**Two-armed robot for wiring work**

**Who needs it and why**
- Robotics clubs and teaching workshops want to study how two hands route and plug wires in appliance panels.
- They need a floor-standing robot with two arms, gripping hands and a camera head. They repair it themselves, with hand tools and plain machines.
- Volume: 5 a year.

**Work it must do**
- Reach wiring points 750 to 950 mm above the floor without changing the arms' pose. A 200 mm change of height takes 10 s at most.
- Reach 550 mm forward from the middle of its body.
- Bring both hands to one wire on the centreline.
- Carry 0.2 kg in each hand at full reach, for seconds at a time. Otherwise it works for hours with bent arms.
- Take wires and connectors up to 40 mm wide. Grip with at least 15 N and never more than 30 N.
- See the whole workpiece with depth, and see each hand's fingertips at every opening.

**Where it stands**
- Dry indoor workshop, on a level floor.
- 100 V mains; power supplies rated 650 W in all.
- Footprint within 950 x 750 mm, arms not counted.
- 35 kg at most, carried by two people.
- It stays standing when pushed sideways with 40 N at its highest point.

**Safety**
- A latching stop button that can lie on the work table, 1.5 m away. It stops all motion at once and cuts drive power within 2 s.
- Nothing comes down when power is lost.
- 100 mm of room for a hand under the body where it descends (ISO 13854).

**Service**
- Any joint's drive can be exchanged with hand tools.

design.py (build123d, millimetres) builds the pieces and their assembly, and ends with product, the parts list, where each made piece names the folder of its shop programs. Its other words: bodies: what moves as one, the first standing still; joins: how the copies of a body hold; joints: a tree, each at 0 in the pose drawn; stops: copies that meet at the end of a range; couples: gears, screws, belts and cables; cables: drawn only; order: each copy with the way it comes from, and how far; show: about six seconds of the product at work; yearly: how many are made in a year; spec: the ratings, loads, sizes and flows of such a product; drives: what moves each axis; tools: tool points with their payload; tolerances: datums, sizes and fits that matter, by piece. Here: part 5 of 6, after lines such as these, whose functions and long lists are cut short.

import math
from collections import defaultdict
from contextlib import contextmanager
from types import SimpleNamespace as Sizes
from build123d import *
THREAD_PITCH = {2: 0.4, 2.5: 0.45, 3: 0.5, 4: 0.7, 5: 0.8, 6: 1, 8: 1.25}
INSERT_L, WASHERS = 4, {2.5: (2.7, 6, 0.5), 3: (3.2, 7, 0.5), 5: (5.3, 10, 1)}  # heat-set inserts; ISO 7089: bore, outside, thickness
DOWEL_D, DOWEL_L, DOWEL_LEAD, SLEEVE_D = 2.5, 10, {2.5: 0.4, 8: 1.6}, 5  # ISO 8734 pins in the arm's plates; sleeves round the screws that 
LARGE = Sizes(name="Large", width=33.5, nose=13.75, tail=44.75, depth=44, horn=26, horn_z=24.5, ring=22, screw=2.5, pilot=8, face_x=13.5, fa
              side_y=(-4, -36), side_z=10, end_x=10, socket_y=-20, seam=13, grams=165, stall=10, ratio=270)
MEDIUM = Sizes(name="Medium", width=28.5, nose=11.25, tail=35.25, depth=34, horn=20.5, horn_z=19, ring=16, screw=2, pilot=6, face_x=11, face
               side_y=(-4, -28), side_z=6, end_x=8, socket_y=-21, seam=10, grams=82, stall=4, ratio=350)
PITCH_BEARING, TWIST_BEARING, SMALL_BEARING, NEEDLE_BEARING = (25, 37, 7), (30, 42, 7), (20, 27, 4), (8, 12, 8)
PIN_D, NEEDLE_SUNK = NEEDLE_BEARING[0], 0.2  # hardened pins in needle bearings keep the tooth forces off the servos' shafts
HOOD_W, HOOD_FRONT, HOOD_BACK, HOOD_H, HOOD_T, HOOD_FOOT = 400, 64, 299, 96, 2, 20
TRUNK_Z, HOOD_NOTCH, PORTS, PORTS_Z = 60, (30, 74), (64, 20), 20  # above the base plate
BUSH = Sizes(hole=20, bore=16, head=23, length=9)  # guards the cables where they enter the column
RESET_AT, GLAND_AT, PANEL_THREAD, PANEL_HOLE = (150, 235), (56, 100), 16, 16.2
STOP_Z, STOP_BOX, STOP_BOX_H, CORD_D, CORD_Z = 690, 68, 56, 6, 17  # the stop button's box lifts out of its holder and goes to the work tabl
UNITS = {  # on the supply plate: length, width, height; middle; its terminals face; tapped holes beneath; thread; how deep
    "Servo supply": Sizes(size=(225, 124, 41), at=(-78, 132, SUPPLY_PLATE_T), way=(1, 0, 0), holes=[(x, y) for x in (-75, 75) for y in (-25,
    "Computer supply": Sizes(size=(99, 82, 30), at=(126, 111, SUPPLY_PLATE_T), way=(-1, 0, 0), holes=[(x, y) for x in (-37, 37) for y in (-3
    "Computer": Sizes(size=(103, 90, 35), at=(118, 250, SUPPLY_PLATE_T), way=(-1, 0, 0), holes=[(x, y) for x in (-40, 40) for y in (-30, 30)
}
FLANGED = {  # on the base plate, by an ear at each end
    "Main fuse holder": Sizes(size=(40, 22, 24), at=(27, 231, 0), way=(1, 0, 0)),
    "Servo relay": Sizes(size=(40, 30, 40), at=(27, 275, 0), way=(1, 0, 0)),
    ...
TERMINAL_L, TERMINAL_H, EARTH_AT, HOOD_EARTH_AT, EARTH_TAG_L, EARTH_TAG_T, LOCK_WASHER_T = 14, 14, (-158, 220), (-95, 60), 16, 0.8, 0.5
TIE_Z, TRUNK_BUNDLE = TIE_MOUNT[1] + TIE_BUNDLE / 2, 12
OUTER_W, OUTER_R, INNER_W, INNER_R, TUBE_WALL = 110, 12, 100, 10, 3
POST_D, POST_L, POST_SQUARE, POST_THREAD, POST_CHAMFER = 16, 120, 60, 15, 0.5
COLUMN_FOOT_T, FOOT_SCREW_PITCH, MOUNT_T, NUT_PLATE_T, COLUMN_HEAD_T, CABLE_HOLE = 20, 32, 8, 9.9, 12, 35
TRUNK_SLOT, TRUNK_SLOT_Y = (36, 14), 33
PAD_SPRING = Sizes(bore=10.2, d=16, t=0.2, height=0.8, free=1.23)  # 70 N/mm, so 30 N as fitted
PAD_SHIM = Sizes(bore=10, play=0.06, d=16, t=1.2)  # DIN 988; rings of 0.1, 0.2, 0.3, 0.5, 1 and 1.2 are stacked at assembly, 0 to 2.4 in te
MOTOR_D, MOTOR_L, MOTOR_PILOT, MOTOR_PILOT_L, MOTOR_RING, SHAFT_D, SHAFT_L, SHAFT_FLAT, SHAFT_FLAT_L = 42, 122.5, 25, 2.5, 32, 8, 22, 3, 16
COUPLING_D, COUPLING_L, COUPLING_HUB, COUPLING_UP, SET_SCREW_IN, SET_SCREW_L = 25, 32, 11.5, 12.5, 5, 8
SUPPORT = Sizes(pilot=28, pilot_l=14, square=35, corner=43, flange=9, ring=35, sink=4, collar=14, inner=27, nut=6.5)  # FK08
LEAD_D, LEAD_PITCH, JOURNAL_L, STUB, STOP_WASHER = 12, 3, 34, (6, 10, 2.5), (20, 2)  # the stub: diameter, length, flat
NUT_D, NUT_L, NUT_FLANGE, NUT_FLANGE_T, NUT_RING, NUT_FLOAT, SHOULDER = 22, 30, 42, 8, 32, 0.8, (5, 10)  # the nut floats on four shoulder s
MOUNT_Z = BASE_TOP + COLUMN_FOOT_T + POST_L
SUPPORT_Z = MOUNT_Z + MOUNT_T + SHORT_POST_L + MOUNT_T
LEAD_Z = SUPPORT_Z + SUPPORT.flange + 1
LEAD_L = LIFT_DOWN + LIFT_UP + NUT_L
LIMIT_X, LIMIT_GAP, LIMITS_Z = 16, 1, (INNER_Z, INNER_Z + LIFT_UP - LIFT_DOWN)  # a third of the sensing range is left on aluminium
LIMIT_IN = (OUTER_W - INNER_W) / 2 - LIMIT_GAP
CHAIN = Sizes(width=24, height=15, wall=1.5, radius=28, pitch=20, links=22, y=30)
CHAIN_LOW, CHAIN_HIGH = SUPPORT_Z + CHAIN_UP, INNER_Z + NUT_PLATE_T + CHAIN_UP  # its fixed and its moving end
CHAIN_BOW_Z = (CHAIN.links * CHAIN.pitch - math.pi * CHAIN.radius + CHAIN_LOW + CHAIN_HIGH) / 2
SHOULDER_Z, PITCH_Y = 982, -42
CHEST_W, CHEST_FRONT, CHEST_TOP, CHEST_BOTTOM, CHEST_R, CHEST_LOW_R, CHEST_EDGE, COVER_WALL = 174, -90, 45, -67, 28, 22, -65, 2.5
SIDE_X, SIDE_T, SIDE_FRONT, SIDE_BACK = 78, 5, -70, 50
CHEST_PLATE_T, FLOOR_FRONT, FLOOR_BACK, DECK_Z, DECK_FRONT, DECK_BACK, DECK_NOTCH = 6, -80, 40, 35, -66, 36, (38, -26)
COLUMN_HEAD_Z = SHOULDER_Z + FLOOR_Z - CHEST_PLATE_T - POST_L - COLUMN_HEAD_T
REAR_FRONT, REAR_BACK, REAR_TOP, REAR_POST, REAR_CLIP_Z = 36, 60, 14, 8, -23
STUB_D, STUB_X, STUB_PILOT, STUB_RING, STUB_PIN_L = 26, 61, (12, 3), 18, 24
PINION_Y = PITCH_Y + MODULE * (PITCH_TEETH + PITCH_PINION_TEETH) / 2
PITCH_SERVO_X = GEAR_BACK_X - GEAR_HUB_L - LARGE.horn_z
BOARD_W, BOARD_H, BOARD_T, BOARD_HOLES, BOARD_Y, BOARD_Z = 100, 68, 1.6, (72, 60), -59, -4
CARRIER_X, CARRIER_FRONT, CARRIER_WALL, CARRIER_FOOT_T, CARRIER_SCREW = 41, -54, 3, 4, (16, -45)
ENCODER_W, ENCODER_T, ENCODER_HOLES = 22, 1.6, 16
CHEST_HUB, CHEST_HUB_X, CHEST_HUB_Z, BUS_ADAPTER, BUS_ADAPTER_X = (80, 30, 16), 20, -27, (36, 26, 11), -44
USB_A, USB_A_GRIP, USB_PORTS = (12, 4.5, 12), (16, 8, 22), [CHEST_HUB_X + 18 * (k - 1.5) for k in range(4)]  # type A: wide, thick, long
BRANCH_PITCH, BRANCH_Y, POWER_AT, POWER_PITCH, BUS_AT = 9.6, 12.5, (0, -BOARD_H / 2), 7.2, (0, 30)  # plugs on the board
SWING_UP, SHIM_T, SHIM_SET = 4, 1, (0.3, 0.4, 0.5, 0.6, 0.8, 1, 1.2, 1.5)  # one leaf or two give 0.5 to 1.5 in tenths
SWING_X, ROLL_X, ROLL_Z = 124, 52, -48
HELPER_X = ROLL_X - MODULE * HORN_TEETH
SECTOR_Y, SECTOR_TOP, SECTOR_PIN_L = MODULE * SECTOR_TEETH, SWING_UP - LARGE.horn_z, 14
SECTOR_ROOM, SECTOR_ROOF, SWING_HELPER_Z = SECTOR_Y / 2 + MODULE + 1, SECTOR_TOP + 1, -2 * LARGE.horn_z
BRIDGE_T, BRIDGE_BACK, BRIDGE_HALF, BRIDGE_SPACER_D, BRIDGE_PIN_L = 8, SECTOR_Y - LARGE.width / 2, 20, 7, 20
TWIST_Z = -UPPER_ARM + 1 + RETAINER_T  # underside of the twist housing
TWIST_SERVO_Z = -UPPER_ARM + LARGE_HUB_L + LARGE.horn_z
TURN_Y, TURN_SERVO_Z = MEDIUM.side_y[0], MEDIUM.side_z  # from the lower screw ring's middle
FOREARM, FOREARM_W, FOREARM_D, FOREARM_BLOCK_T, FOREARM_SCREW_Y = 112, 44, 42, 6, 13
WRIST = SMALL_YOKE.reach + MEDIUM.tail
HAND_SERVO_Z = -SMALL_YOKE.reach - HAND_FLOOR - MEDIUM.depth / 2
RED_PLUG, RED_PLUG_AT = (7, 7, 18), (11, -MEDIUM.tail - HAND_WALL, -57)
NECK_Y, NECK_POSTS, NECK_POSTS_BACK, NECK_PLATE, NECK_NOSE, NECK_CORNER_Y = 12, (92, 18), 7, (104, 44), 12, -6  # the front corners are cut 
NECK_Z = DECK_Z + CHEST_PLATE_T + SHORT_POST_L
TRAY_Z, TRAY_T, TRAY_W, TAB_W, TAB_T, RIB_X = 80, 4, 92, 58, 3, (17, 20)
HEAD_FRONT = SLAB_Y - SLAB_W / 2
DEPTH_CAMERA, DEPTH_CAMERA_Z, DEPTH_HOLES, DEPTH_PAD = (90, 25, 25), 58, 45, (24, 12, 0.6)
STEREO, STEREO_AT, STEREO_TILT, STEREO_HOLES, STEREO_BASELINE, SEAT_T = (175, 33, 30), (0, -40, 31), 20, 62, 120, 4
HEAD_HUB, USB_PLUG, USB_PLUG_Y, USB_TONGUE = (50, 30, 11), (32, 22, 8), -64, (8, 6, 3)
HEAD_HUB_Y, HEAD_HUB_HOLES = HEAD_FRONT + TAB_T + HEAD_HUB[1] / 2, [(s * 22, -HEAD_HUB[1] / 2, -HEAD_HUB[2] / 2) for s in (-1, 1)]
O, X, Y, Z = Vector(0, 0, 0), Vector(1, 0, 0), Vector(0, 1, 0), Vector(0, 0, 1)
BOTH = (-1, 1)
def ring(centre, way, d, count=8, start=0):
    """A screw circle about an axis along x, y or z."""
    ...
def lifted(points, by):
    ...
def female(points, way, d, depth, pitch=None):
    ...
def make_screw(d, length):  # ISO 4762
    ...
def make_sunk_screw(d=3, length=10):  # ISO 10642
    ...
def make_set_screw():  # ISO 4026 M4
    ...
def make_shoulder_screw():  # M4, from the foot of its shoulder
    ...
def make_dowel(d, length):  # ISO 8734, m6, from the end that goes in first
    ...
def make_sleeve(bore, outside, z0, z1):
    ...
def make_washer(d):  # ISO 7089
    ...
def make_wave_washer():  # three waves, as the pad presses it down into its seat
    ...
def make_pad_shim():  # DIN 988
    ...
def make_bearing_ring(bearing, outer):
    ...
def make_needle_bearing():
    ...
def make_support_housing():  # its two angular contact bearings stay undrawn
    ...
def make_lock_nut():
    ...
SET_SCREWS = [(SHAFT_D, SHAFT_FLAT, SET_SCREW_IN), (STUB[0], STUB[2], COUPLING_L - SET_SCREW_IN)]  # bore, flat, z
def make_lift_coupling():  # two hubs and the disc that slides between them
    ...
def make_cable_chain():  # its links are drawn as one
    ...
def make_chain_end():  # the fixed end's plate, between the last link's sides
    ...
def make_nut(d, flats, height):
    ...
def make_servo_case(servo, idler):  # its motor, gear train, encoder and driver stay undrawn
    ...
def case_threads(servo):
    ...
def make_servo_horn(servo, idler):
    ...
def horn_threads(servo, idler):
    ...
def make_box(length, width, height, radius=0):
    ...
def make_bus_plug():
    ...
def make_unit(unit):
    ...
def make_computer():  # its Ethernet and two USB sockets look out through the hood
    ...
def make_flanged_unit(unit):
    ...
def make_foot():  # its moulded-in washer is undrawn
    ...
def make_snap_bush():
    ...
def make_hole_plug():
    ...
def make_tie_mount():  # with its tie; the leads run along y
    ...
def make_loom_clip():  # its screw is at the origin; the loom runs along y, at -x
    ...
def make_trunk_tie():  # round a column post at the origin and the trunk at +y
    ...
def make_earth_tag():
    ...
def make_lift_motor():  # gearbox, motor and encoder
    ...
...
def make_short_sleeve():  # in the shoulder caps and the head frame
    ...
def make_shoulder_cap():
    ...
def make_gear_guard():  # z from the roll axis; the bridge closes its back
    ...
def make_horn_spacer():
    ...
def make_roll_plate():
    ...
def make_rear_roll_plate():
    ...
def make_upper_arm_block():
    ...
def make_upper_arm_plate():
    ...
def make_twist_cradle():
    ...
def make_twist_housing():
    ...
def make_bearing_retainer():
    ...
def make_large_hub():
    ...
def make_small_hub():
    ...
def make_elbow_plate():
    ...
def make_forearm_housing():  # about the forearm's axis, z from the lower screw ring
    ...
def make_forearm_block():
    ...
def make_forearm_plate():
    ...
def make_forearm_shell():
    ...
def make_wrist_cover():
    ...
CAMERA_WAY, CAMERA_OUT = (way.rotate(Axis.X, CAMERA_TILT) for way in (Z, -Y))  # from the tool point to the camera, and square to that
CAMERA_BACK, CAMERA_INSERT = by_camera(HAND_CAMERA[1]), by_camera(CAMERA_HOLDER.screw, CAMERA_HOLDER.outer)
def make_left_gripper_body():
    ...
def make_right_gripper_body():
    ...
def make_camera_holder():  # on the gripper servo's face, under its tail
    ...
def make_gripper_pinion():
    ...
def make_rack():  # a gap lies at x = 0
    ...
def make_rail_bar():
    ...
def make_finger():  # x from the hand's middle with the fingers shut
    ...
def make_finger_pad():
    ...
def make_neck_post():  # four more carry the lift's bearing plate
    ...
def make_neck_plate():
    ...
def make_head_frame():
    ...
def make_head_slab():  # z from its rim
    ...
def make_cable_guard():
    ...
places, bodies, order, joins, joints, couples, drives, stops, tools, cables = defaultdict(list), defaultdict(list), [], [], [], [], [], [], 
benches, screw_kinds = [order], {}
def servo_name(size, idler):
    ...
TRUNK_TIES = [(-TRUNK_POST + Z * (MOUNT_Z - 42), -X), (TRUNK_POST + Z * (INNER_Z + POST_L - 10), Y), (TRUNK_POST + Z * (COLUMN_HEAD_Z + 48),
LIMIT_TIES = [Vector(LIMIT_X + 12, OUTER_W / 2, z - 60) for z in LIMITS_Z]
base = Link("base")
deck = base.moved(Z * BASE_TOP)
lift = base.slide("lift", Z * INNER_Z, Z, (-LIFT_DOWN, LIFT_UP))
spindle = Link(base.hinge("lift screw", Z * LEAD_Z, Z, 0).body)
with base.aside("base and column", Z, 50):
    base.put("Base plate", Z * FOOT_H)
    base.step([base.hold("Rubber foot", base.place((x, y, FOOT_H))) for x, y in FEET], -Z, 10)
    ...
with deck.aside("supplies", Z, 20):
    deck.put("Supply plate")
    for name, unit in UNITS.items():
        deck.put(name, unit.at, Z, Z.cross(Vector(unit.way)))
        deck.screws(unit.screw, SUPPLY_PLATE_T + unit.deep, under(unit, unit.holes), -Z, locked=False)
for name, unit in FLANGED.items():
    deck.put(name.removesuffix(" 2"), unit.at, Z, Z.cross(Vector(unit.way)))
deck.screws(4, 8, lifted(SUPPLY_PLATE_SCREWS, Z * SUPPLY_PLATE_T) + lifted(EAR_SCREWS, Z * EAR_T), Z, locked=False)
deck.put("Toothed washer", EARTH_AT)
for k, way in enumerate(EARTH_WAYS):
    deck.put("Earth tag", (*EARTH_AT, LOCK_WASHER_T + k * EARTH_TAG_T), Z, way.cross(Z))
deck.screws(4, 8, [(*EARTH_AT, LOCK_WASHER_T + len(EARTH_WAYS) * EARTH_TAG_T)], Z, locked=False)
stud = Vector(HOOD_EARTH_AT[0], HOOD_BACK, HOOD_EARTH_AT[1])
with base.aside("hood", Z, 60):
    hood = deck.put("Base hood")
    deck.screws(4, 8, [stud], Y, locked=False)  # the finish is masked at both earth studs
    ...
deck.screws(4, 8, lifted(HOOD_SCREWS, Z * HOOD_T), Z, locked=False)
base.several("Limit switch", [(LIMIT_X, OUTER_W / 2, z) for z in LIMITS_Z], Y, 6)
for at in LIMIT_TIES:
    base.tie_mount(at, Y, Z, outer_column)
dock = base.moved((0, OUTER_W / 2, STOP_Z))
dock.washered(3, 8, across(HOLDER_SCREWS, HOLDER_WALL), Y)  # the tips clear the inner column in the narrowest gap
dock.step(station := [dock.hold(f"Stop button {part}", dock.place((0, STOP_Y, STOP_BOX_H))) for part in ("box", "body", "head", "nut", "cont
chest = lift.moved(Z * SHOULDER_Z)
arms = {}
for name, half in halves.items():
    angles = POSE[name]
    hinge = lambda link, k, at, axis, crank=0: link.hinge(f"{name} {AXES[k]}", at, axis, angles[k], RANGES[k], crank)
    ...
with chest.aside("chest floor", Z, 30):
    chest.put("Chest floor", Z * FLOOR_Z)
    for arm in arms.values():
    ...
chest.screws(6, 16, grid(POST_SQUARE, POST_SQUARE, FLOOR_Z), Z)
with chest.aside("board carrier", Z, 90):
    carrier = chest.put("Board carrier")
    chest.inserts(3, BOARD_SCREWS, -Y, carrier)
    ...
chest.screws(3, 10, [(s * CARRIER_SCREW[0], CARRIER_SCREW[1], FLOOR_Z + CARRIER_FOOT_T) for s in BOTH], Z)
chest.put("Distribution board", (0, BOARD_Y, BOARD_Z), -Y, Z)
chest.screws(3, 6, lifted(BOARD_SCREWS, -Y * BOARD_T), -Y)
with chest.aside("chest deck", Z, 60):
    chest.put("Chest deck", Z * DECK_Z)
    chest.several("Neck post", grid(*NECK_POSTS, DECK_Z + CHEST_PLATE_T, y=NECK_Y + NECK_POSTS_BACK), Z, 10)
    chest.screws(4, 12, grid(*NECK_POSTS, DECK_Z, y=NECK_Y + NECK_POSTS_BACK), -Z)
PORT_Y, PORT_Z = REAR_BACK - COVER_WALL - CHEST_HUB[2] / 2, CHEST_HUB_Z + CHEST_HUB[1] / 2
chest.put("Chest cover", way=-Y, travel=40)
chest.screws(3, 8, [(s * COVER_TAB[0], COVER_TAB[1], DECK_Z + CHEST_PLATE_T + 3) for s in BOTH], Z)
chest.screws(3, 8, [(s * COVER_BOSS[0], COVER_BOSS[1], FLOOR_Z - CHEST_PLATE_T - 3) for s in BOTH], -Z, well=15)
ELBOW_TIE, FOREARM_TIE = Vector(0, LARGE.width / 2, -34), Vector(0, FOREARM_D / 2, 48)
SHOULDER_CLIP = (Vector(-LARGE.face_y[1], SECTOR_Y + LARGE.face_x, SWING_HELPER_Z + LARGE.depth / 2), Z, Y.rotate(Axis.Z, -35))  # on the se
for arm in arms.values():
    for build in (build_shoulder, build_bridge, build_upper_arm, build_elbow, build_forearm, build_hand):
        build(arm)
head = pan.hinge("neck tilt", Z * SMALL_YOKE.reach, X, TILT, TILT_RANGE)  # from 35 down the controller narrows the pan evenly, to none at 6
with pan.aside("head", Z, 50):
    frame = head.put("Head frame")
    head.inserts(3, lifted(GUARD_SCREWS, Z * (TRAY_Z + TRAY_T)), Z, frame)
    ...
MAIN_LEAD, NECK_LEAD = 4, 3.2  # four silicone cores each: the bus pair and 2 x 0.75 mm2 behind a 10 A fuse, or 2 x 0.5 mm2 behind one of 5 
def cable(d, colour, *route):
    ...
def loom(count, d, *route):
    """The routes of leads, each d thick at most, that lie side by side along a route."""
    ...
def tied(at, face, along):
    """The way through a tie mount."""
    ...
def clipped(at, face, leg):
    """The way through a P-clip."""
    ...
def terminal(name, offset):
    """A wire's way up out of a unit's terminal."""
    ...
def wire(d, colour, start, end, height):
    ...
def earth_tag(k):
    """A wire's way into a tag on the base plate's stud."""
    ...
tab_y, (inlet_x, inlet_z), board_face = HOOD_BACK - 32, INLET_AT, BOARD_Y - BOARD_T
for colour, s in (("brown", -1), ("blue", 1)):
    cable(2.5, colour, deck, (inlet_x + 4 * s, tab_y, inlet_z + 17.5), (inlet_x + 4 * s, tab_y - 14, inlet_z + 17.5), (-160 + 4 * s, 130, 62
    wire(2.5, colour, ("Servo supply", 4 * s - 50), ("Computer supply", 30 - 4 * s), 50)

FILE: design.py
cable(2.5, "green", deck, (inlet_x, tab_y, inlet_z - 11.5), (inlet_x, tab_y - 12, inlet_z - 10), (-138, 170, 48), (-156, 130, 47), (-178, 160, 47), (-186, 200, 44), (-190, 217, 16), *earth_tag(0))
cable(2.5, "green", deck, stud + (-EARTH_TAG_L, -4.5, 0), stud + (-22, -7, 0), (-118, 262, 58), (-112, 170, 54), (-146, 140, 53), (-172, 170, 53), (-178, 220, 44), (-182, 242, 16), *earth_tag(1))
for x, end in ((0, [(12, 97, 51), *terminal("Servo supply", -40)[::-1]]), (-3, [(10, 104, 56), (66, 94, 52), *terminal("Computer supply", 18)[::-1]])):
    cable(2.5, "green", deck, *earth_tag(2)[::-1], (x - 131, 210, 9), (x - 122, 201, 38), (x - 96, 180, 49 - x), *end)
# 12 V and USB under the hood
wire(4.5, "orange", ("Servo supply", 52), ("Main fuse holder", -5), 54)
wire(4.5, "orange", ("Main fuse holder", 5), ("Servo relay", 10), 54)
wire(4.5, "orange", ("Servo relay", -10), ("Servo relay 2", 10), 58)
wire(3, "orange", ("Servo relay 2", -11), ("Lift fuse holder", 5), 50)
wire(3, "orange", ("Lift fuse holder", -5), ("Lift driver", 11), 42)
wire(3, "black", ("Servo supply", 42), ("Lift driver", 7), 54)
wire(3, "orange", ("Servo relay 2", 5), ("Brake resistor", 3), 52)
wire(3, "black", ("Brake resistor", -3), ("Servo supply", 46), 62)
wire(4, "black", ("Computer supply", -32), ("Computer", 34), 70)
wire(3.5, "grey", ("Computer", -12), ("Lift driver", -10), 78)
# the stop circuit: leads of two or four cores
wire(3, "black", ("Computer supply", -24), ("Safety relay", 12), 68)
wire(3, "yellow", ("Safety relay", -12), ("Computer", 4), 72)
wire(3.5, "red", ("Safety relay", -8), ("Servo relay", 0), 76)
wire(3.5, "red", ("Safety relay", -4), ("Servo relay 2", 1), 84)
wire(3, "yellow", ("Safety relay", 4), ("Servo supply", 10), 72)
for s in BOTH:
    lead = lifted([(*RESET_AT, HOOD_H - 26), (*RESET_AT, 60), (142, 228, 48), (126, 218, 52), (110, 204, 74), (98, 190, 80)], (Y - X) * s)
    cable(2, "blue", deck, *lead, *terminal("Safety relay", -s)[::-1])
cord_y, hank_z = STOP_Y + STOP_BOX / 2, HOOD_H + CORD_D / 2 + 0.5  # the cord is 2.5 m long; what is spare lies coiled on the hood
hank = [Vector(-20, 200, hank_z + 1.1 * (17 - k)) + (X * 75).rotate(Axis.Z, -150 - 60 * k) for k in range(18)]
cable(CORD_D, "yellow", dock, *((0, y, CORD_Z) for y in (STOP_Y + EMERGENCY_STOP_BLOCK_L / 2, cord_y + 18, cord_y + 26)), (0, cord_y + 44, CORD_Z - 8), (0, cord_y + 52, CORD_Z - 40),
      deck, (0, 140, 400), (-10, 128, 190), (-44, 130, 134), *hank, (-50, 120, hank_z), (-70, 108, 108), (-66, 98, 128), (-30, 98, 148), (10, 100, 162), (36, 100, 162), (53, 100, 147), *((*GLAND_AT, HOOD_H + z) for z in (32, 22, -2, -12)),
      (58, 110, 66), (66, 134, 64), (76, 152, 80), (90, 168, 79), *terminal("Safety relay", 8)[::-1])
cable(5, "black", deck, *terminal("Lift driver", 2), (-66, 212, 58), (-20, 150, 56), (0, 100, TRUNK_Z - 5), (0, OUTER_W / 2 + 6, TRUNK_Z - 5), (0, OUTER_W / 2 - BUSH.length, TRUNK_Z - 5), (0, 34, 44), (0, 29, 28), (0, MOTOR_D / 2 - 4, 25))
for k, (z, s) in enumerate(zip(LIMITS_Z, (1, -1))):
    ties = [p + X * s * 1.5 for at in LIMIT_TIES[k::-1] for p in tied(at, Y, -Z)]
    cable(3, "black", base, (LIMIT_X, OUTER_W / 2 + 26, z), (LIMIT_X, OUTER_W / 2 + 33, z - 1), (LIMIT_X + 3, OUTER_W / 2 + 38, z - 16), (LIMIT_X + 11, OUTER_W / 2 + 16, z - 40), *ties,
          deck, (16 + 2 * s, OUTER_W / 2 + 4, HOOD_H - 4), (10.5, HOOD_FRONT - 3.5, TRUNK_Z + 9 + 2 * s), (10, HOOD_FRONT + 8, TRUNK_Z + 3 + 2 * s), (4, 130, 72 + 2 * s), (-62, 208, 66 + 2 * s), *terminal("Lift driver", 2 * s - 4)[::-1])

# the trunk: up the column, through the chain for the lift's stroke, and tied to a post before and after it
beside = lambda post, way: [post + way * (POST_D + TRUNK_BUNDLE) / 2 + Z * 7 * s for s in BOTH]
leg = lambda s, end: [(s * (CHAIN.radius + 2), CHAIN.y, end), (s * (CHAIN.radius + 2), CHAIN.y, end + 12), (s * CHAIN.radius, CHAIN.y, end + 24), (s * CHAIN.radius, CHAIN.y, end + 50)]
bow = [Vector(0, CHAIN.y, CHAIN_BOW_Z) + (X * CHAIN.radius).rotate(Axis.Y, -30 * k) for k in range(7)]
straight = lambda s: (s * CHAIN.radius, CHAIN.y, CHAIN_BOW_Z - 15)
plus, usb, hub_feed, minus = loom(4, 4.5, deck, (0, 96, TRUNK_Z + 2), (0, OUTER_W / 2 - BUSH.length, TRUNK_Z + 2), (8, 33, TRUNK_Z + 12), base, *beside(*TRUNK_TIES[0]), (10, TRUNK_SLOT_Y, MOUNT_Z - 8), (10, TRUNK_SLOT_Y, MOUNT_Z + MOUNT_T),
                                  (28, CHAIN.y, SUPPORT_Z - 20), *leg(1, CHAIN_LOW), straight(1), *bow[:3], lift, *bow[3:], straight(-1), *leg(-1, CHAIN_HIGH)[::-1], (-30, 24, CHAIN_HIGH - 17), (-30, 8, CHAIN_HIGH - 24), (-30, -9, CHAIN_HIGH - 17),
                                  (-30, -14.5, CHAIN_HIGH + 4), *beside(*TRUNK_TIES[1]), (-26, -16, COLUMN_HEAD_Z - 140), (-7, -6, COLUMN_HEAD_Z - 14), (-7, -6, COLUMN_HEAD_Z + 16), *beside(*TRUNK_TIES[2]))
for colour, s, lead, start in (("orange", -1, plus, [*terminal("Servo relay 2", -5), (-20, 252, 62), (-2, 150, 68)]), ("black", 1, minus, [*terminal("Servo supply", 32), (22, 152, 56), (6, 124, 64)])):
    x = s * POWER_PITCH / 2
    cable(4.5, colour, deck, *start, *lead, chest, (x - 10, -27, -102), (x, -54, -74), (x, board_face - 4, -54), (x, board_face - 4, BOARD_Z + POWER_AT[1] + 8))
hub_foot = CHEST_HUB_Z - CHEST_HUB[1] / 2
for d, colour, x, lead, start in ((4, "#d8d2b0", CHEST_HUB_X - 6, usb, [*terminal("Computer", 14), (62, 214, 62), (10, 128, 57)]), (2.5, "black", CHEST_HUB_X + 6, hub_feed, [*terminal("Computer supply", -8), (66, 122, 52), (16, 116, 60)])):
    cable(d, colour, deck, *start, *lead, chest, (x - 26, -6, -102), (x - 6, 34, -76), (x, PORT_Y, -56), (x, PORT_Y, hub_foot))

# chest and arms
plug_y, plug_z, adapter_y, adapter_top = board_face - 11, BOARD_Z + BRANCH_Y, REAR_BACK - COVER_WALL - BUS_ADAPTER[2] / 2, CHEST_HUB_Z + BUS_ADAPTER[1] / 2
port = lambda k: [(USB_PORTS[k], PORT_Y, PORT_Z + USB_A_GRIP[2]), (USB_PORTS[k], PORT_Y - 3, PORT_Z + USB_A_GRIP[2] + 8)]
branch = lambda k: [((k + 0.5) * BRANCH_PITCH, plug_y, plug_z), ((k + 0.5) * BRANCH_PITCH, plug_y - 10, plug_z + 4)]
over_board = lambda x: [(x, plug_y - 12, plug_z + 17), (x, plug_y - 2, DECK_Z - 2.8), (x, plug_y + 8, DECK_Z - 2.5), (x, CARRIER_FRONT + 5, DECK_Z - 2.5)]
cable(2.5, "grey", chest, *port(0)[:1], (USB_PORTS[0] - 4, PORT_Y, 19), (-22, PORT_Y, 19), (-32, adapter_y, 4), (BUS_ADAPTER_X + 10, adapter_y, adapter_top))
cable(3, "#b9d2ee", chest, (BUS_ADAPTER_X, adapter_y, adapter_top), (BUS_ADAPTER_X + 2, adapter_y - 2, 4), (-28, 32, 28), (-24, 16, 38), (-26, -14, 50), (-16, -52, 46), (-5, -72, 46), (-1, -83, 37), (BUS_AT[0], -77, 27), (BUS_AT[0], board_face - 6, BOARD_Z + BUS_AT[1]))
# both pitch servos; each hands on to its encoder
large, medium, pitch_x, pitch_z = LARGE.width / 2, MEDIUM.width / 2, PITCH_SERVO_X, LARGE.socket_y
cable(MAIN_LEAD, "black", chest, *branch(0), *over_board(BRANCH_PITCH / 2), (6, -36, 22), (13, -35, -4), (pitch_x - 4, -24, pitch_z + 2), (pitch_x - 3, PINION_Y - large, pitch_z))
cable(MAIN_LEAD, "black", chest, (pitch_x, PINION_Y + large, pitch_z), (pitch_x - 4, 33, pitch_z), (10, 37, pitch_z), (-10, 37, pitch_z), (4 - pitch_x, 33, pitch_z), (-pitch_x, PINION_Y + large, pitch_z))
for arm in arms.values():
    half, swing, upper, hand = arm.chest, arm.swing, arm.upper, arm.hand
    twist_z, wrist_z, yaw_z = TWIST_SERVO_Z, -FOREARM - MEDIUM.socket_y, -WRIST - MEDIUM.socket_y
    roll_plug, turn_plug = Vector(ROLL_X + large, 0, ROLL_Z - LARGE.socket_y), Vector(0, TURN_Y - MEDIUM.socket_y, TURN_SERVO_Z)
    cable(MAIN_LEAD, "black", half, (pitch_x + 3, PINION_Y - large, pitch_z), (28.5, -18, pitch_z + 1), (36, -21, -14), (42, -20, -4), (CARRIER_X + 3, -25, 0), (CARRIER_X + 3, PITCH_Y + ENCODER_W / 2, 0))
    # roll and its helper, with a bight on the deck for the pitch
    cable(MAIN_LEAD, "black", half, *branch(4), (40, -84, 27), (37, -76, 42), (37, -62, 48), (39, -42, 44.5), (52, -31, 44), (63, -40, 47), (69, -55, 53), (SIDE_X + 3, -60, 55), (112, -48, 55 - 5 * half.side),
          swing, (16, 8, 41), (24, 6, 26), (34, 4, 13), (54, 0, 4), (70, -3, 0), (82, -3, -9), (81, -3, -24), roll_plug - Y * 3)
    cable(MAIN_LEAD, "black", swing, roll_plug + Y * 3, (78, 3, -34), (78, 3, -54), (66, 3, -68), (32, 3, -72), (14, 2, -79), (3, 1, -75), (HELPER_X + LARGE.socket_y, 0, ROLL_Z - large))
    # the loom leaves the chest at its back, outside the circle that the shoulder sweeps, hangs in a loop for the pitch, and runs down the back of the arm
    camera, far, near, short = loom(4, MAIN_LEAD, half, *tied((pitch_x, PINION_Y, LARGE.nose), Z, Y), (pitch_x + 1, 18, 21.5), (32, 27, 20), (48, 33, 18), (59, 45, 21), (60, 60, 21), (56, 70, 8), (48, 69, -12), (52, 67, -29), *clipped(*REAR_CLIP),
                                    (96, 70, -44), (102, 80, -66), (102, 95, -98), (106, 109, -128), (120, 108, -140), swing, (-5, 166, -83), (0, 143, -52), (2, 112, -31), (9, 92, -22), *clipped(*SHOULDER_CLIP)[::-1])
    camera_down, far_down, near_down = loom(3, MAIN_LEAD, swing, (52, 59, -18), (68, 63, -20), upper, (10, 74, -14), (2, 72, -52), (0, 57, -84), *tied((0, LARGE.tail, twist_z), Y, -Z))
    beyond, camera_on = loom(2, MAIN_LEAD, upper, (0, 54, TWIST_Z + 12), arm.twist, (8, 52, -14), arm.elbow, (4, 36, 22), (0, 38, -8), *tied(ELBOW_TIE, Y, -Z))
    # swing's helper, and swing
    helper_plug = Vector(-LARGE.socket_y, SECTOR_Y + large, SWING_HELPER_Z)
    cable(MAIN_LEAD, "black", half, *branch(1), *over_board(1.5 * BRANCH_PITCH), (17, -24, 25), *short, swing, (54, 64, -26), (60, 78, -37), (51, 97, -47), (34, 103, -52), (22, 94, -52), helper_plug - Z * 3)
    cable(MAIN_LEAD, "black", swing, helper_plug + Z * 2.5, helper_plug + (0, 6, 2.5), (20, 96, -41), (22, 101, -29), (22, 96, -11), (12, 80, 3), (-4, 63, 6), (-20, 52, 5), (-26, 37, 4), (-24.5, 25, 4), (-large - 2, -LARGE.socket_y, SWING_UP), (-large, -LARGE.socket_y, SWING_UP))
    # twist and elbow, with a bight beside the upper arm for its twist
    cable(MAIN_LEAD, "black", half, *branch(2), *over_board(2.5 * BRANCH_PITCH), (23, -24, 25), *near, *near_down, upper, (12, 52, twist_z - 22), (31, 45, twist_z - 24), (38, 32, twist_z - 12), (31, 21, twist_z - 2), (large, -LARGE.socket_y, twist_z))
    cable(MAIN_LEAD, "black", upper, (-large, -LARGE.socket_y, twist_z), (-26, 19, twist_z + 2), (-38, 12, twist_z + 7), (-44, -4, twist_z + 6), (-43, -12, twist_z - 3), (-41, -11, twist_z - 23), (-43, 2, TWIST_Z + 9), arm.twist, (-43, -21, -12),
          arm.elbow, (-38, -27, -29), (-21, -37, -33), (-6, -32, -24), (0, -large, LARGE.socket_y))
    # forearm twist, wrist and gripper, with a bight inside the forearm for its twist
    inside, camera_in = loom(2, MAIN_LEAD, arm.crank, (-10, 44, -8), (-16, 42, -26), arm.turn, (-2, 32, -15), (0, 10, -14), (0, -4, -27), (0, 9, -41), (0, 23, -44), *tied(FOREARM_TIE - Z * FOREARM, Y, -Z))
    cable(MAIN_LEAD, "black", half, *branch(3), *over_board(3.5 * BRANCH_PITCH), (28, -24, 25), *far, *far_down, *beyond, arm.elbow, (10, 30, -56), (27, 35, -69), arm.crank, (33, 20, 18), (26, 21, 8), turn_plug + X * medium)
    cable(MAIN_LEAD, "black", arm.crank, turn_plug - X * medium, (-25, 21, 6), (-30, 31, 5), (-24, 42, 2), *inside, arm.turn, (0, 32, wrist_z + 11), (0, 25, wrist_z + 1), (0, medium, wrist_z))
    cable(MAIN_LEAD, "black", arm.turn, (0, -medium, wrist_z), (0, -23, wrist_z - 2), (-3, -30, wrist_z - 14), arm.bend, (4, -29, -10), (18, -26, -24), (30, -13, yaw_z - 2), (25, -2, yaw_z - 1), (medium, 0, yaw_z))
    cable(MAIN_LEAD, "black", arm.bend, (-medium, 0, yaw_z), (-26, -2, yaw_z), (-32, -16, yaw_z - 2), (-25, -31, yaw_z - 6), (-11, -38, yaw_z - 15),  # the gripper's lead crosses the wrist at its axis, with a bight
          hand, (-9, -40, -10), (-22, -38, -23), (-31, -31, -36), (-26, -23, HAND_SERVO_Z + 2), (-medium, MEDIUM.socket_y, HAND_SERVO_Z))
    # the hand camera's lead crosses the wrist at its two axes, with a bight under the forearm for both
    plug = Vector(RED_PLUG_AT) - Y * RED_PLUG[1] / 2
    cable(2.5, "black", chest, *port(2 + half.side), half, (34 if half.side > 0 else -6, 34, 29), (10, 18, 29), (7, -6, 25), (16, -14, 22), *camera, *camera_down, *camera_on, arm.elbow, (-3, 33, -54), arm.crank, (-6, 42, 16), *camera_in,
          arm.turn, (6, 35, wrist_z + 10), (15, 52, wrist_z + 8), (31, 55, wrist_z + 8), (41, 40, wrist_z + 4), (38, 19, wrist_z - 7), arm.bend, (32, 0, -2), (33, -18, -26), (22, -30, -48), hand, (10, -35, -8), plug + (0, -1.5, RED_PLUG[2] / 2 + 12), plug + Z * RED_PLUG[2] / 2)
    cable(2, "black", hand, plug - (RED_PLUG[0] / 2, 0, 4), (2, -42.5, -64), CAMERA_BACK + CAMERA_WAY * 8, CAMERA_BACK)
# neck and head
pan_x, pan_z, hub_z = MEDIUM.socket_y, NECK_Z - MEDIUM.depth / 2, TRAY_Z - HEAD_HUB[2] / 2
usb_x, usb_y = HEAD_HUB[0] / 2 + USB_PLUG[0] - USB_PLUG[2] / 2, USB_PLUG_Y + USB_PLUG[1] - USB_PLUG[2] / 2
cable(NECK_LEAD, "white", chest, *branch(-1), *over_board(-BRANCH_PITCH / 2)[:3], (-4, -55, DECK_Z - 2), (-4, -45, 41), (-9, -32, 56), (-18, -21, 70), (pan_x, -11, pan_z - 1), (pan_x, NECK_Y - MEDIUM.width / 2, pan_z))
cable(NECK_LEAD, "black", chest, (pan_x, NECK_Y + MEDIUM.width / 2, pan_z), (pan_x, 36, pan_z + 1), (-18, 46, 94), (-10, 52, 120), head, (-2, 34, 14), (0, 24, 20), (0, MEDIUM.width / 2, -MEDIUM.socket_y))
head_usb, head_feed = loom(2, 3.5, chest, (26, 30, 36), (24, 12, 42), (31, -8, 50), (50, -27, 51), (68, -28, 66), (62, -26, 88), (44, -23, 89), (35, -19, 72), (50, -16, 57), (67, -14, 74), (64, -2, 104), (56, 24, 122),
                           head, (36, 20, 44), (28, -2, 60), (12, -22, hub_z - 7), (10, HEAD_HUB_Y + HEAD_HUB[1] / 2, hub_z))
cable(3.5, "black", chest, *port(2), *head_usb)
cable(2.5, "black", chest, (CHEST_HUB_X + CHEST_HUB[0] / 2, PORT_Y, CHEST_HUB_Z), (66, PORT_Y, CHEST_HUB_Z + 7), (64, 46, 4), (46, 40, 26), *head_feed)
cable(3, "black", head, (usb_x, usb_y, hub_z), (usb_x, usb_y + 8, hub_z - 2), (usb_x, usb_y + 12, 62), (50, usb_y, 55), (38, -64, 57), (36, HEAD_FRONT, DEPTH_CAMERA_Z))
cable(3.5, "black", head, (-usb_x, usb_y, hub_z), (-usb_x - 2, usb_y + 14, hub_z - 1), (-64, -12, 68), (-64, 4, 54), (-62, -4, 38), (-60, -26, 33), (-60, *STEREO_AT[1:]))


if __name__ == "__main__":
    copies = lambda piece, shape: [place * shape for place in places[piece]]
    assembly = Compound(children=[
        *copies("Base plate", make_base_plate()),  # Base plate
        *copies("Base hood", make_base_hood()),  # Base hood
        *copies("Supply plate", make_supply_plate()),  # Supply plate
        *copies("Column foot", make_column_foot()),  # Column foot
        *copies("Column post", make_column_post()),  # Column post
        *copies("Lift mount", make_lift_mount()),  # Lift mount
        *copies("Bearing plate", make_bearing_plate()),  # Bearing plate
        *copies("Chain bracket", make_chain_bracket()),  # Chain bracket
        *copies("Nut plate", make_nut_plate()),  # Nut plate
        *copies("Inner column", make_inner_column()),  # Inner column
        *copies("Slide pad", make_slide_pad()),  # Slide pad
        *copies("Column head", make_column_head()),  # Column head
        *copies("Outer column", make_outer_column()),  # Outer column
        *copies("Stop holder", make_stop_holder()),  # Stop holder
        *copies("Chest floor", make_chest_floor()),  # Chest floor
        *copies("Chest side", make_chest_side()),  # Chest side
        *copies("Chest deck", make_chest_deck()),  # Chest deck
        *copies("Chest cover", make_chest_cover()),  # Chest cover
        *copies("Rear cover", make_rear_cover()),  # Rear cover
        *copies("Board carrier", make_board_carrier()),  # Board carrier
        *copies("Distribution board", make_distribution_board()),  # Distribution board
        *copies("Pitch housing", make_pitch_housing()),  # Pitch housing
        *copies("Pitch shaft", make_pitch_shaft()),  # Pitch shaft
        *copies("Pitch gear", make_pitch_gear()),  # Pitch gear
        *copies("Horn gear", make_horn_gear()),  # Horn gear
        *copies("Pitch pinion", make_pitch_pinion()),  # Pitch pinion
        *copies("Pinion stub", make_pinion_stub()),  # Pinion stub
        *copies("Magnet holder", make_magnet_holder()),  # Magnet holder
        *copies("Nip guard", make_nip_guard()),  # Nip guard
        *copies("Large yoke", make_large_yoke()),  # Large yoke
        *copies("Swing yoke", make_swing_yoke()),  # Swing yoke
        *copies("Large shim", make_large_shim()),  # Large shim
        *copies("Swing sector", make_swing_sector()),  # Swing sector
        *copies("Sector bracket", make_sector_bracket()),  # Sector bracket
        *copies("Bearing cup", make_bearing_cup()),  # Bearing cup
        *copies("Sector guard", make_sector_guard()),  # Sector guard
        *copies("Left shoulder block", make_left_shoulder_block()),  # Left shoulder block
        *copies("Right shoulder block", make_right_shoulder_block()),  # Right shoulder block
        *copies("Shoulder plate", make_shoulder_plate()),  # Shoulder plate
        *copies("Rear shoulder plate", make_rear_shoulder_plate()),  # Rear shoulder plate
        *copies("Shoulder bridge", make_shoulder_bridge()),  # Shoulder bridge
        *copies("Bridge spacer", make_bridge_spacer()),  # Bridge spacer
        *copies("Roll stud", make_roll_stud()),  # Roll stud
        *copies("Short sleeve", make_short_sleeve()),  # Short sleeve
        *copies("Shoulder cap", make_shoulder_cap()),  # Shoulder cap
        *copies("Gear guard", make_gear_guard()),  # Gear guard
        *copies("Horn spacer", make_horn_spacer()),  # Horn spacer
        *copies("Roll plate", make_roll_plate()),  # Roll plate
        *copies("Rear roll plate", make_rear_roll_plate()),  # Rear roll plate
        *copies("Upper arm block", make_upper_arm_block()),  # Upper arm block
        *copies("Upper arm plate", make_upper_arm_plate()),  # Upper arm plate
        *copies("Twist cradle", make_twist_cradle()),  # Twist cradle
        *copies("Cradle sleeve", make_cradle_sleeve()),  # Cradle sleeve
        *copies("Twist housing", make_twist_housing()),  # Twist housing
        *copies("Bearing retainer", make_bearing_retainer()),  # Bearing retainer
        *copies("Large hub", make_large_hub()),  # Large hub
        *copies("Elbow plate", make_elbow_plate()),  # Elbow plate
        *copies("Forearm housing", make_forearm_housing()),  # Forearm housing
        *copies("Small hub", make_small_hub()),  # Small hub
        *copies("Forearm block", make_forearm_block()),  # Forearm block
        *copies("Forearm plate", make_forearm_plate()),  # Forearm plate
        *copies("Forearm shell", make_forearm_shell()),  # Forearm shell
        *copies("Shell sleeve", make_shell_sleeve()),  # Shell sleeve
        *copies("Small yoke", make_small_yoke()),  # Small yoke
        *copies("Medium shim", make_medium_shim()),  # Medium shim
        *copies("Wrist cover", make_wrist_cover()),  # Wrist cover
        *copies("Left gripper body", make_left_gripper_body()),  # Left gripper body
        *copies("Right gripper body", make_right_gripper_body()),  # Right gripper body
        *copies("Camera holder", make_camera_holder()),  # Camera holder
        *copies("Gripper pinion", make_gripper_pinion()),  # Gripper pinion
        *copies("Rack", make_rack()),  # Rack
        *copies("Rail bar", make_rail_bar()),  # Rail bar
        *copies("Finger", make_finger()),  # Finger
        *copies("Finger pad", make_finger_pad()),  # Finger pad
        *copies("Neck post", make_neck_post()),  # Neck post
        *copies("Neck plate", make_neck_plate()),  # Neck plate
        *copies("Head frame", make_head_frame()),  # Head frame
        *copies("Head slab", make_head_slab()),  # Head slab
        *copies("Cable guard", make_cable_guard()),  # Cable guard
        *copies("Large servo case", make_servo_case(LARGE, False)),  # Large servo case
        *copies("Large servo horn", make_servo_horn(LARGE, False)),  # Large servo horn
        *copies("Large servo with idler case", make_servo_case(LARGE, True)),  # Large servo with idler case
        *copies("Large servo with idler horn", make_servo_horn(LARGE, True)),  # Large servo with idler horn
        *copies("Medium servo case", make_servo_case(MEDIUM, False)),  # Medium servo case
        *copies("Medium servo horn", make_servo_horn(MEDIUM, False)),  # Medium servo horn
        *copies("Medium servo with idler case", make_servo_case(MEDIUM, True)),  # Medium servo with idler case
        *copies("Medium servo with idler horn", make_servo_horn(MEDIUM, True)),  # Medium servo with idler horn
        *copies("Pitch bearing outer ring", make_bearing_ring(PITCH_BEARING, True)),  # Pitch bearing outer ring
        *copies("Pitch bearing inner ring", make_bearing_ring(PITCH_BEARING, False)),  # Pitch bearing inner ring
        *copies("Twist bearing outer ring", make_bearing_ring(TWIST_BEARING, True)),  # Twist bearing outer ring
        *copies("Twist bearing inner ring", make_bearing_ring(TWIST_BEARING, False)),  # Twist bearing inner ring
        *copies("Small bearing outer ring", make_bearing_ring(SMALL_BEARING, True)),  # Small bearing outer ring
        *copies("Small bearing inner ring", make_bearing_ring(SMALL_BEARING, False)),  # Small bearing inner ring
        *copies("Needle bearing", make_needle_bearing()),  # Needle bearing
        *copies("Servo supply", make_unit(UNITS["Servo supply"])),  # Servo supply
        *copies("Computer supply", make_unit(UNITS["Computer supply"])),  # Computer supply
        *copies("Computer", make_computer()),  # Computer
        *copies("Servo relay", make_flanged_unit(FLANGED["Servo relay"])),  # Servo relay
        *copies("Safety relay", make_flanged_unit(FLANGED["Safety relay"])),  # Safety relay
        *copies("Brake resistor", make_flanged_unit(FLANGED["Brake resistor"])),  # Brake resistor
        *copies("Main fuse holder", make_flanged_unit(FLANGED["Main fuse holder"])),  # Main fuse holder
        *copies("Lift fuse holder", make_flanged_unit(FLANGED["Lift fuse holder"])),  # Lift fuse holder
        *copies("Lift driver", make_flanged_unit(FLANGED["Lift driver"])),  # Lift driver
        *copies("Nut M4", make_nut(4, 7, 3.2)),  # Nut M4
        *copies("Toothed washer", make_sleeve(4.3, 8, 0, LOCK_WASHER_T)),  # Toothed washer
        *copies("Rubber foot", make_foot()),  # Rubber foot
        *copies("Earth tag", make_earth_tag()),  # Earth tag
        *copies("Lift motor", make_lift_motor()),  # Lift motor
        *copies("Lift motor shaft", make_motor_shaft()),  # Lift motor shaft
        *copies("Lift coupling", make_lift_coupling()),  # Lift coupling
        *copies("Screw bearing housing", make_support_housing()),  # Screw bearing housing
        *copies("Screw bearing inner ring", make_sleeve(SHAFT_D, SUPPORT.collar, LEAD_Z - SUPPORT_Z - SUPPORT.inner, LEAD_Z - SUPPORT_Z)),  # Screw bearing inner ring

        *copies("Screw bearing lock nut", make_lock_nut()),  # Screw bearing lock nut
        *copies("Cable chain", make_cable_chain()),  # Cable chain
        *copies("Cable chain end", make_chain_end()),  # Cable chain end
        *copies("Lead screw", make_lead_screw()),  # Lead screw
        *copies("Lead screw nut", make_lead_nut()),  # Lead screw nut
        *copies("Stop washer", make_sleeve(5.3, STOP_WASHER[0], 0, STOP_WASHER[1])),  # Stop washer
        *copies("Limit switch", make_limit_switch()),  # Limit switch
        *copies("Column bush", make_snap_bush()),  # Column bush
        *copies("Service plug", make_hole_plug()),  # Service plug
        *copies("Cable tie mount", make_tie_mount()),  # Cable tie mount
        *copies("Trunk tie", make_trunk_tie()),  # Trunk tie
        *copies("Loom clip", make_loom_clip()),  # Loom clip
        *copies("Wave spring washer", make_wave_washer()),  # Wave spring washer
        *copies("Pad shim ring", make_pad_shim()),  # Pad shim ring
        *copies("Washer M2.5", make_washer(2.5)),  # Washer M2.5
        *copies("Washer M3", make_washer(3)),  # Washer M3
        *copies("Washer M5", make_washer(5)),  # Washer M5
        *copies("Mains inlet", make_iec_inlet_switch_inlet()),  # Mains inlet
        *copies("Mains rocker", make_iec_inlet_switch_rocker()),  # Mains rocker
        *copies("Reset button", make_reset_button()),  # Reset button
        *copies("Reset button nut", make_nut(PANEL_THREAD, 19, 3)),  # Reset button nut
        *copies("Cord gland", make_cord_gland()),  # Cord gland
        *copies("Cord gland nut", make_nut(PANEL_THREAD, 22, 5)),  # Cord gland nut
        *copies("Stop button box", make_stop_box()),  # Stop button box
        *copies("Stop button body", make_emergency_stop_body()),  # Stop button body
        *copies("Stop button head", make_emergency_stop_head()),  # Stop button head
        *copies("Stop button nut", make_emergency_stop_nut()),  # Stop button nut
        *copies("Stop button contacts", make_emergency_stop_contacts()),  # Stop button contacts
        *copies("Pitch encoder", make_encoder()),  # Pitch encoder
        *copies("Encoder magnet", make_magnet()),  # Encoder magnet
        *copies("Bus adapter", make_box(*BUS_ADAPTER, 2)),  # Bus adapter
        *copies("Chest USB hub", make_chest_hub()),  # Chest USB hub
        *copies("USB plug", make_straight_plug()),  # USB plug
        *copies("Bus plug", make_bus_plug()),  # Bus plug
        *copies("Rail", make_rail()),  # Rail
        *copies("Carriage", make_carriage()),  # Carriage
        *copies("Hand camera", make_hand_camera()),  # Hand camera
        *copies("Camera lead plug", make_box(RED_PLUG[0], RED_PLUG[2], RED_PLUG[1], 1)),  # Camera lead plug
        *copies("Depth camera", make_depth_camera()),  # Depth camera
        *copies("Depth camera front", make_depth_camera_front()),  # Depth camera front
        *copies("Stereo camera", make_stereo_camera()),  # Stereo camera
        *copies("Head USB hub", make_head_hub()),  # Head USB hub
        *copies("Angled USB plug", make_usb_plug()),  # Angled USB plug
        *copies("Insert M2.5", make_sleeve(2.5, 3.5, -INSERT_L, 0)),  # Insert M2.5
        *copies("Insert M3", make_sleeve(3, 4, -INSERT_L, 0)),  # Insert M3
        *copies("Dowel 2.5x10", make_dowel(DOWEL_D, DOWEL_L)),  # Dowel 2.5x10
        *copies("Dowel 8x14", make_dowel(PIN_D, SECTOR_PIN_L)),  # Dowel 8x14
        *copies("Dowel 8x20", make_dowel(PIN_D, BRIDGE_PIN_L)),  # Dowel 8x20
        *copies("Dowel 8x24", make_dowel(PIN_D, STUB_PIN_L)),  # Dowel 8x24
        *copies("Shoulder screw 5x10, thread lock", make_shoulder_screw()),  # Shoulder screw 5x10, thread lock
        *copies("Set screw M4x8, thread lock", make_set_screw()),  # Set screw M4x8, thread lock
        *copies("Countersunk screw M3x10, thread lock", make_sunk_screw()),  # Countersunk screw M3x10, thread lock
        *copies("Screw M2x5, thread lock", make_screw(2, 5)),  # Screw M2x5, thread lock
        *copies("Screw M2x6, thread lock", make_screw(2, 6)),  # Screw M2x6, thread lock
        *copies("Screw M2x8, thread lock", make_screw(2, 8)),  # Screw M2x8, thread lock
        *copies("Screw M2x10, thread lock", make_screw(2, 10)),  # Screw M2x10, thread lock
        *copies("Screw M2x16, thread lock", make_screw(2, 16)),  # Screw M2x16, thread lock
        *copies("Screw M2x20, thread lock", make_screw(2, 20)),  # Screw M2x20, thread lock
        *copies("Screw M2.5x4, thread lock", make_screw(2.5, 4)),  # Screw M2.5x4, thread lock
        *copies("Screw M2.5x6, thread lock", make_screw(2.5, 6)),  # Screw M2.5x6, thread lock
        *copies("Screw M2.5x8, thread lock", make_screw(2.5, 8)),  # Screw M2.5x8, thread lock
        *copies("Screw M2.5x10, thread lock", make_screw(2.5, 10)),  # Screw M2.5x10, thread lock
        *copies("Screw M2.5x12, thread lock", make_screw(2.5, 12)),  # Screw M2.5x12, thread lock
        *copies("Screw M2.5x14, thread lock", make_screw(2.5, 14)),  # Screw M2.5x14, thread lock
        *copies("Screw M2.5x16, thread lock", make_screw(2.5, 16)),  # Screw M2.5x16, thread lock
        *copies("Screw M2.5x30, thread lock", make_screw(2.5, 30)),  # Screw M2.5x30, thread lock
        *copies("Screw M3x4", make_screw(3, 4)),  # Screw M3x4
        *copies("Screw M3x6, thread lock", make_screw(3, 6)),  # Screw M3x6, thread lock
        *copies("Black screw M3x8, thread lock", make_screw(3, 8)),  # Black screw M3x8, thread lock
        *copies("Screw M3x8, thread lock", make_screw(3, 8)),  # Screw M3x8, thread lock
        *copies("Screw M3x10, thread lock", make_screw(3, 10)),  # Screw M3x10, thread lock
        *copies("Screw M3x12, thread lock", make_screw(3, 12)),  # Screw M3x12, thread lock
        *copies("Black screw M3x16, thread lock", make_screw(3, 16)),  # Black screw M3x16, thread lock
        *copies("Black screw M3x35, thread lock", make_screw(3, 35)),  # Black screw M3x35, thread lock
        *copies("Screw M4x6", make_screw(4, 6)),  # Screw M4x6
        *copies("Screw M4x8", make_screw(4, 8)),  # Screw M4x8
        *copies("Screw M4x12, thread lock", make_screw(4, 12)),  # Screw M4x12, thread lock
        *copies("Screw M4x14, thread lock", make_screw(4, 14)),  # Screw M4x14, thread lock
        *copies("Screw M4x16, thread lock", make_screw(4, 16)),  # Screw M4x16, thread lock
        *copies("Screw M5x12, thread lock", make_screw(5, 12)),  # Screw M5x12, thread lock
        *copies("Screw M5x16, thread lock", make_screw(5, 16)),  # Screw M5x16, thread lock
        *copies("Screw M6x16, thread lock", make_screw(6, 16)),  # Screw M6x16, thread lock
        *copies("Screw M6x20, thread lock", make_screw(6, 20)),  # Screw M6x20, thread lock
        *copies("Screw M6x25, thread lock", make_screw(6, 25)),  # Screw M6x25, thread lock
        *copies("Screw M6x45, thread lock", make_screw(6, 45)),  # Screw M6x45, thread lock
    ])

ALUMINIUM, SHEET, STEEL, NYLON, ACETAL = "aluminium 6061-T6", "aluminium 5052-H32", "steel C45", "PA12", "acetal (POM)"
BLACK, BARE, DYED, OILED = "black anodised", "aluminium", "#242627 plastic", "blackened steel"
MADE = {
    "Base plate": (ALUMINIUM, "black paint"),
    "Base hood": (SHEET, BLACK),
    "Supply plate": (SHEET, BARE),
    "Column foot": (ALUMINIUM, BARE),
    "Column post": (ALUMINIUM, BLACK),
    "Lift mount": (ALUMINIUM, BARE),
    "Bearing plate": (ALUMINIUM, BARE),
    "Chain bracket": (SHEET, BARE),
    "Nut plate": (ALUMINIUM, BARE),
    "Inner column": (ALUMINIUM, BLACK),
    "Slide pad": (ACETAL, "black plastic"),
    "Column head": (ALUMINIUM, BLACK),
    "Outer column": (ALUMINIUM, BLACK),
    "Stop holder": (NYLON, DYED),
    "Chest floor": (ALUMINIUM, BLACK),
    "Chest side": (ALUMINIUM, BLACK),
    "Chest deck": (ALUMINIUM, BLACK),
    "Chest cover": (NYLON, DYED),
    "Rear cover": (NYLON, DYED),
    "Board carrier": (NYLON, DYED),
    "Distribution board": ("FR4", "green"),
    "Pitch housing": (ALUMINIUM, BLACK),
    "Pitch shaft": (STEEL, OILED),
    "Pitch gear": (STEEL, OILED),
    "Horn gear": (STEEL, OILED),
    "Pitch pinion": (STEEL, OILED),
    "Pinion stub": (ALUMINIUM, BARE),
    "Magnet holder": (ALUMINIUM, BARE),
    "Nip guard": (NYLON, DYED),
    "Large yoke": (SHEET, BLACK),
    "Swing yoke": (SHEET, BLACK),
    "Large shim": (SHEET, BARE),
    "Swing sector": (STEEL, OILED),
    "Sector bracket": (ALUMINIUM, BLACK),
    "Bearing cup": (ALUMINIUM, BLACK),
    "Sector guard": (NYLON, DYED),
    "Left shoulder block": (ALUMINIUM, BLACK),
    "Right shoulder block": (ALUMINIUM, BLACK),
    "Shoulder plate": (ALUMINIUM, BLACK),
    "Rear shoulder plate": (ALUMINIUM, BLACK),
    "Shoulder bridge": (ALUMINIUM, BLACK),
    "Bridge spacer": (ALUMINIUM, BARE),
    "Roll stud": ("case-hardening steel 16MnCr5", "ground steel"),
    "Short sleeve": (ALUMINIUM, BARE),
    "Shoulder cap": (NYLON, DYED),
    "Gear guard": (NYLON, DYED),
    "Horn spacer": (ALUMINIUM, BARE),
    "Roll plate": (ALUMINIUM, BLACK),
    "Rear roll plate": (ALUMINIUM, BLACK),
    "Upper arm block": (ALUMINIUM, BLACK),
    "Upper arm plate": (ALUMINIUM, BLACK),
    "Twist cradle": (NYLON, DYED),
    "Cradle sleeve": (ALUMINIUM, BARE),
    "Twist housing": (ALUMINIUM, BLACK),
    "Bearing retainer": (ALUMINIUM, BARE),
    "Large hub": (ALUMINIUM, BLACK),
    "Elbow plate": (ALUMINIUM, BLACK),
    "Forearm housing": (ALUMINIUM, BLACK),
    "Small hub": (ALUMINIUM, BARE),
    "Forearm block": (ALUMINIUM, BARE),
    "Forearm plate": (ALUMINIUM, BLACK),
    "Forearm shell": (NYLON, DYED),
    "Shell sleeve": (ALUMINIUM, BARE),
    "Small yoke": (SHEET, BLACK),
    "Medium shim": (SHEET, BARE),
    "Wrist cover": (NYLON, DYED),
    "Left gripper body": (NYLON, DYED),
    "Right gripper body": (NYLON, DYED),
    "Camera holder": (NYLON, DYED),
    "Gripper pinion": (ACETAL, "white plastic"),
    "Rack": (ACETAL, "black plastic"),
    "Rail bar": (ALUMINIUM, BLACK),
    "Finger": (ALUMINIUM, BLACK),
    "Finger pad": ("rubber NBR", "black rubber"),
    "Neck post": (ALUMINIUM, BLACK),
    "Neck plate": (ALUMINIUM, BLACK),
    "Head frame": (NYLON, DYED),
    "Head slab": (NYLON, "#3a3d3b plastic"),
    "Cable guard": (SHEET, BARE),
}
pieces = {name: {"folder": name.lower().replace(" ", "_"), "material": material, "finish": finish} for name, (material, finish) in MADE.items()}
pieces.update(screw_kinds)


def buy(piece, name, material, finish, grams, threads=None):
    pieces[piece] = {"bought": name, "material": material, "finish": finish, "grams": grams, **({"threads": threads} if threads else {})}


def male(d, pitch, z0, z1):
    return [{"male": True, "d": d, "pitch": pitch, "from": [0, 0, z0], "to": [0, 0, z1]}]


for size in (LARGE, MEDIUM):
    for idler in (False, True):
        name = f"RS-485 bus servo actuator {size.width} x {size.nose + size.tail} x {size.depth}, 12 V, {size.stall} N m stall, gearbox {size.ratio}:1, 12-bit absolute encoder, XT30 bus sockets" + ", with idler" * idler
        buy(f"{servo_name(size, idler)} case", name, "aluminium", "#161718 paint", size.grams - 10, case_threads(size))
        buy(f"{servo_name(size, idler)} horn", name, "aluminium", BLACK, 10, horn_threads(size, idler))
for piece, number, size, grams in (("Pitch", 6805, PITCH_BEARING, 22), ("Twist", 6806, TWIST_BEARING, 25), ("Small", 6704, SMALL_BEARING, 6)):
    for race, share in (("outer", 0.7), ("inner", 0.3)):
        buy(f"{piece} bearing {race} ring", "ball bearing {}-ZZ C3, {} x {} x {}".format(number, *size), "bearing steel", "ground steel", round(grams * share, 1))
for piece, name, finish, grams in (("Servo supply", "enclosed power supply 12 V 600 W, 50 A, with remote on and soft start, 225 x 124 x 41", "aluminium", 980), ("Computer supply", "enclosed power supply 12 V 50 W, 4.2 A, 99 x 82 x 30", "aluminium", 230),
                                   ("Computer", "embedded graphics computer 12 V 20 W, with USB 3, Ethernet and a digital input", "dark grey paint", 320)):
    buy(piece, name, "aluminium", finish, grams, female(UNITS[piece].holes, -Z, UNITS[piece].screw, UNITS[piece].deep + 1))
buy("Servo relay", "power relay, 12 V coil with diode, changeover contact 80 A, with a mirror contact", "PA6", "black plastic", 90)
buy("Safety relay", "safety relay 12 V, two channels, monitored reset, feedback loop, outputs delayed 1 s", "PA6", "yellow plastic", 190)
buy("Brake resistor", "aluminium-housed resistor 0.22 ohm, 25 W", "aluminium", "aluminium", 15)
buy("Main fuse holder", "bolt-down fuse holder with cover and 40 A fuse", "PA6", "black plastic", 35)
buy("Lift fuse holder", "blade fuse holder with cover and 10 A fuse", "PA6", "black plastic", 15)
buy("Lift driver", "DC motor driver 12 V 15 A, with current limit, USB, encoder and limit switch inputs", "aluminium", "blue plastic", 50)
buy("Needle bearing", "drawn cup needle bearing HK0808, 8 x 12 x 8", "bearing steel", "ground steel", 2.7)
for d, length in ((DOWEL_D, DOWEL_L), (PIN_D, SECTOR_PIN_L), (PIN_D, BRIDGE_PIN_L), (PIN_D, STUB_PIN_L)):
    buy(f"Dowel {d}x{length}", f"hardened dowel pin {d} m6 x {length}, steel, ISO 8734", "hardened steel, 60 HRC", "ground steel", round(0.0061 * d * d * length, 1))
buy("Screw bearing housing", name := "fixed support unit FK08, two angular contact ball bearings, greased, 1 kN axial either way, with lock nut", "steel", OILED, 110)
buy("Screw bearing inner ring", name, "bearing steel", "ground steel", 22)
buy("Screw bearing lock nut", name, "steel", OILED, 7, female([O], Z, SHAFT_D, SUPPORT.nut, 1))
buy("Lift coupling", "Oldham coupling 25 x 32, bores 8 and 6, 2 N m, takes up 1.5 mm of offset", "aluminium", BARE, 32,
    [thread for bore, _, z in SET_SCREWS for thread in female([(COUPLING_D / 2, 0, z)], X, 4, (COUPLING_D - bore) / 2)])
buy("Shoulder screw 5x10, thread lock", "shoulder screw 5 x 10, M4, steel 12.9", "steel", OILED, 4, male(4, THREAD_PITCH[4], -NUT_FLANGE_T, 0))
buy("Cable chain", name := "cable chain 12 x 21 inside, bend radius 28, 22 links of 20, with strain relief at both ends", "pa66", "black plastic", 58)
buy("Cable chain end", name, "pa66", "black plastic", 2)
buy("Lift motor", name := "planetary gear motor 42 mm, 12 V, 600 rpm, 0.5 N m, suppressed with chokes and capacitors, with encoder", "steel", "zinc steel", 640, female(ring(O, Z, MOTOR_RING, 4, 45), Z, 4, 8))
buy("Lift motor shaft", name, "steel", "ground steel", 12)
buy("Lead screw", name := "lead screw Tr12 x 3 with flanged bronze nut, self-locking, end machined for FK08", "steel", "bright steel", 225,
    female([Z * LEAD_L], Z, 5, 12) + male(SHAFT_D, 1, -JOURNAL_L, 1 - SUPPORT.inner))
buy("Lead screw nut", name, "bronze", "bronze", 115, female(ring(O, Z, NUT_RING, 4, 45), -Z, 4, NUT_FLANGE_T))
buy("Stop washer", "mudguard washer 5.3 x 20 x 2", "steel", "zinc steel", 5)
buy("Rubber foot", "rubber foot 30 x 15, screw hole M5, 21 kg", "rubber", "black rubber", 11)
buy("Earth tag", "ring terminal M4, for the earth wire", "brass", "tin", 1)
buy("Toothed washer", "toothed lock washer DIN 6798 A4.3", "spring steel", "zinc steel", 0.2)
buy("Limit switch", "inductive limit switch M8 x 1, 12 V, 4 mm range", "brass", "nickel", 15, male(8, 1, -LIMIT_IN, 0))
buy("Column bush", "snap bushing for a 20 mm hole, bore 16, panel to 3.2", "pa66", "black plastic", 1.2)
buy("Service plug", "hole plug 25 mm, flat head 30, panel 0.8 to 3.2", "pa66", "black plastic", 2)
buy("Cable tie mount", "self-adhesive tie mount 12.5 x 12.5 with a cable tie 2.5 x 100", "pa66", "black plastic", 0.6)
buy("Trunk tie", "cable tie 2.5 x 100, nylon, 80 N", "pa66", "black plastic", 0.3)
buy("Loom clip", "nylon P-clip 10 mm, 10 wide, M3, black", "pa6", "black plastic", 0.85)
buy("Wave spring washer", f"wave spring washer 10 x 16 x 0.2, {PAD_SPRING.free} high when free, 30 N at {PAD_SPRING.height}", "spring steel", "bright steel", 0.19)
buy("Pad shim ring", f"shim ring {PAD_SHIM.bore} x {PAD_SHIM.d} x {PAD_SHIM.t}, steel, DIN 988", "steel strip, cold rolled", "bright steel", 1.15)
pieces["Trunk tie"]["flexible"] = pieces["Wave spring washer"]["flexible"] = True
buy("Mains inlet", name := "IEC appliance inlet with switch and fuse, C14, 10 A, snap-in, 2 mm", "pa6", "black plastic", 27)
buy("Mains rocker", name, "pc", "red plastic", 1.5)
buy("Reset button", name := "panel push button 16 mm, momentary, flush", "stainless steel", "stainless steel", 12, male(PANEL_THREAD, 1, -15, 0))
buy("Reset button nut", name, "brass", "nickel", 2, female([Z * 3], Z, PANEL_THREAD, 3, 1))
buy("Cord gland", name := "cable gland M16 x 1.5, with lock nut", "pa6", "black plastic", 6, male(PANEL_THREAD, 1.5, -8, 0))
buy("Cord gland nut", name, "pa6", "black plastic", 1, female([Z * 5], Z, PANEL_THREAD, 5, 1.5))
buy("Stop button box", name := "emergency stop station 68 x 68 with cable gland, 40 mm head, twist release, 2 NC", "pc", "yellow plastic", 80)
buy("Stop button body", name, "pa6", "black plastic", 14, male(22, 1.5, -13, -0.5))
buy("Stop button head", name, "pa6", "red plastic", 14)
buy("Stop button nut", name, "pa6", "grey plastic", 4, female([-Z * HOOD_T], Z, 22, 6, 1.5))
buy("Stop button contacts", name, "pa6", "grey plastic", 28)
buy("Pitch encoder", "absolute magnetic encoder module, 12 bit, 12 V, RS-485", "FR4", "green plastic", 3)
buy("Encoder magnet", "diametric magnet 6 x 2.5", "neodymium", "nickel", 0.5)
buy("Bus adapter", "USB to RS-485 adapter, three ports, 4 Mbit/s", "ABS", "grey plastic", 15)
buy("Chest USB hub", "USB 3 hub, four type A ports, self-powered from 12 V, 80 x 30 x 16", "ABS", "grey plastic", 35)
buy("USB plug", "USB type A plug, straight, moulded on its lead", "PVC", "black plastic", 5)
buy("Head USB hub", "USB 3 hub, two ports of 0.9 A, self-powered from 12 V", "aluminium", BLACK, 22, female(HEAD_HUB_HOLES, -Y, 2.5, 4))
buy("Angled USB plug", "USB 3 plug, right-angled", "PVC", "#5f8fe8 plastic", 4)
buy("Bus plug", "XT30 plug with two signal pins, 15 A, keyed, with pull ears", "PA6", "black plastic", 1)
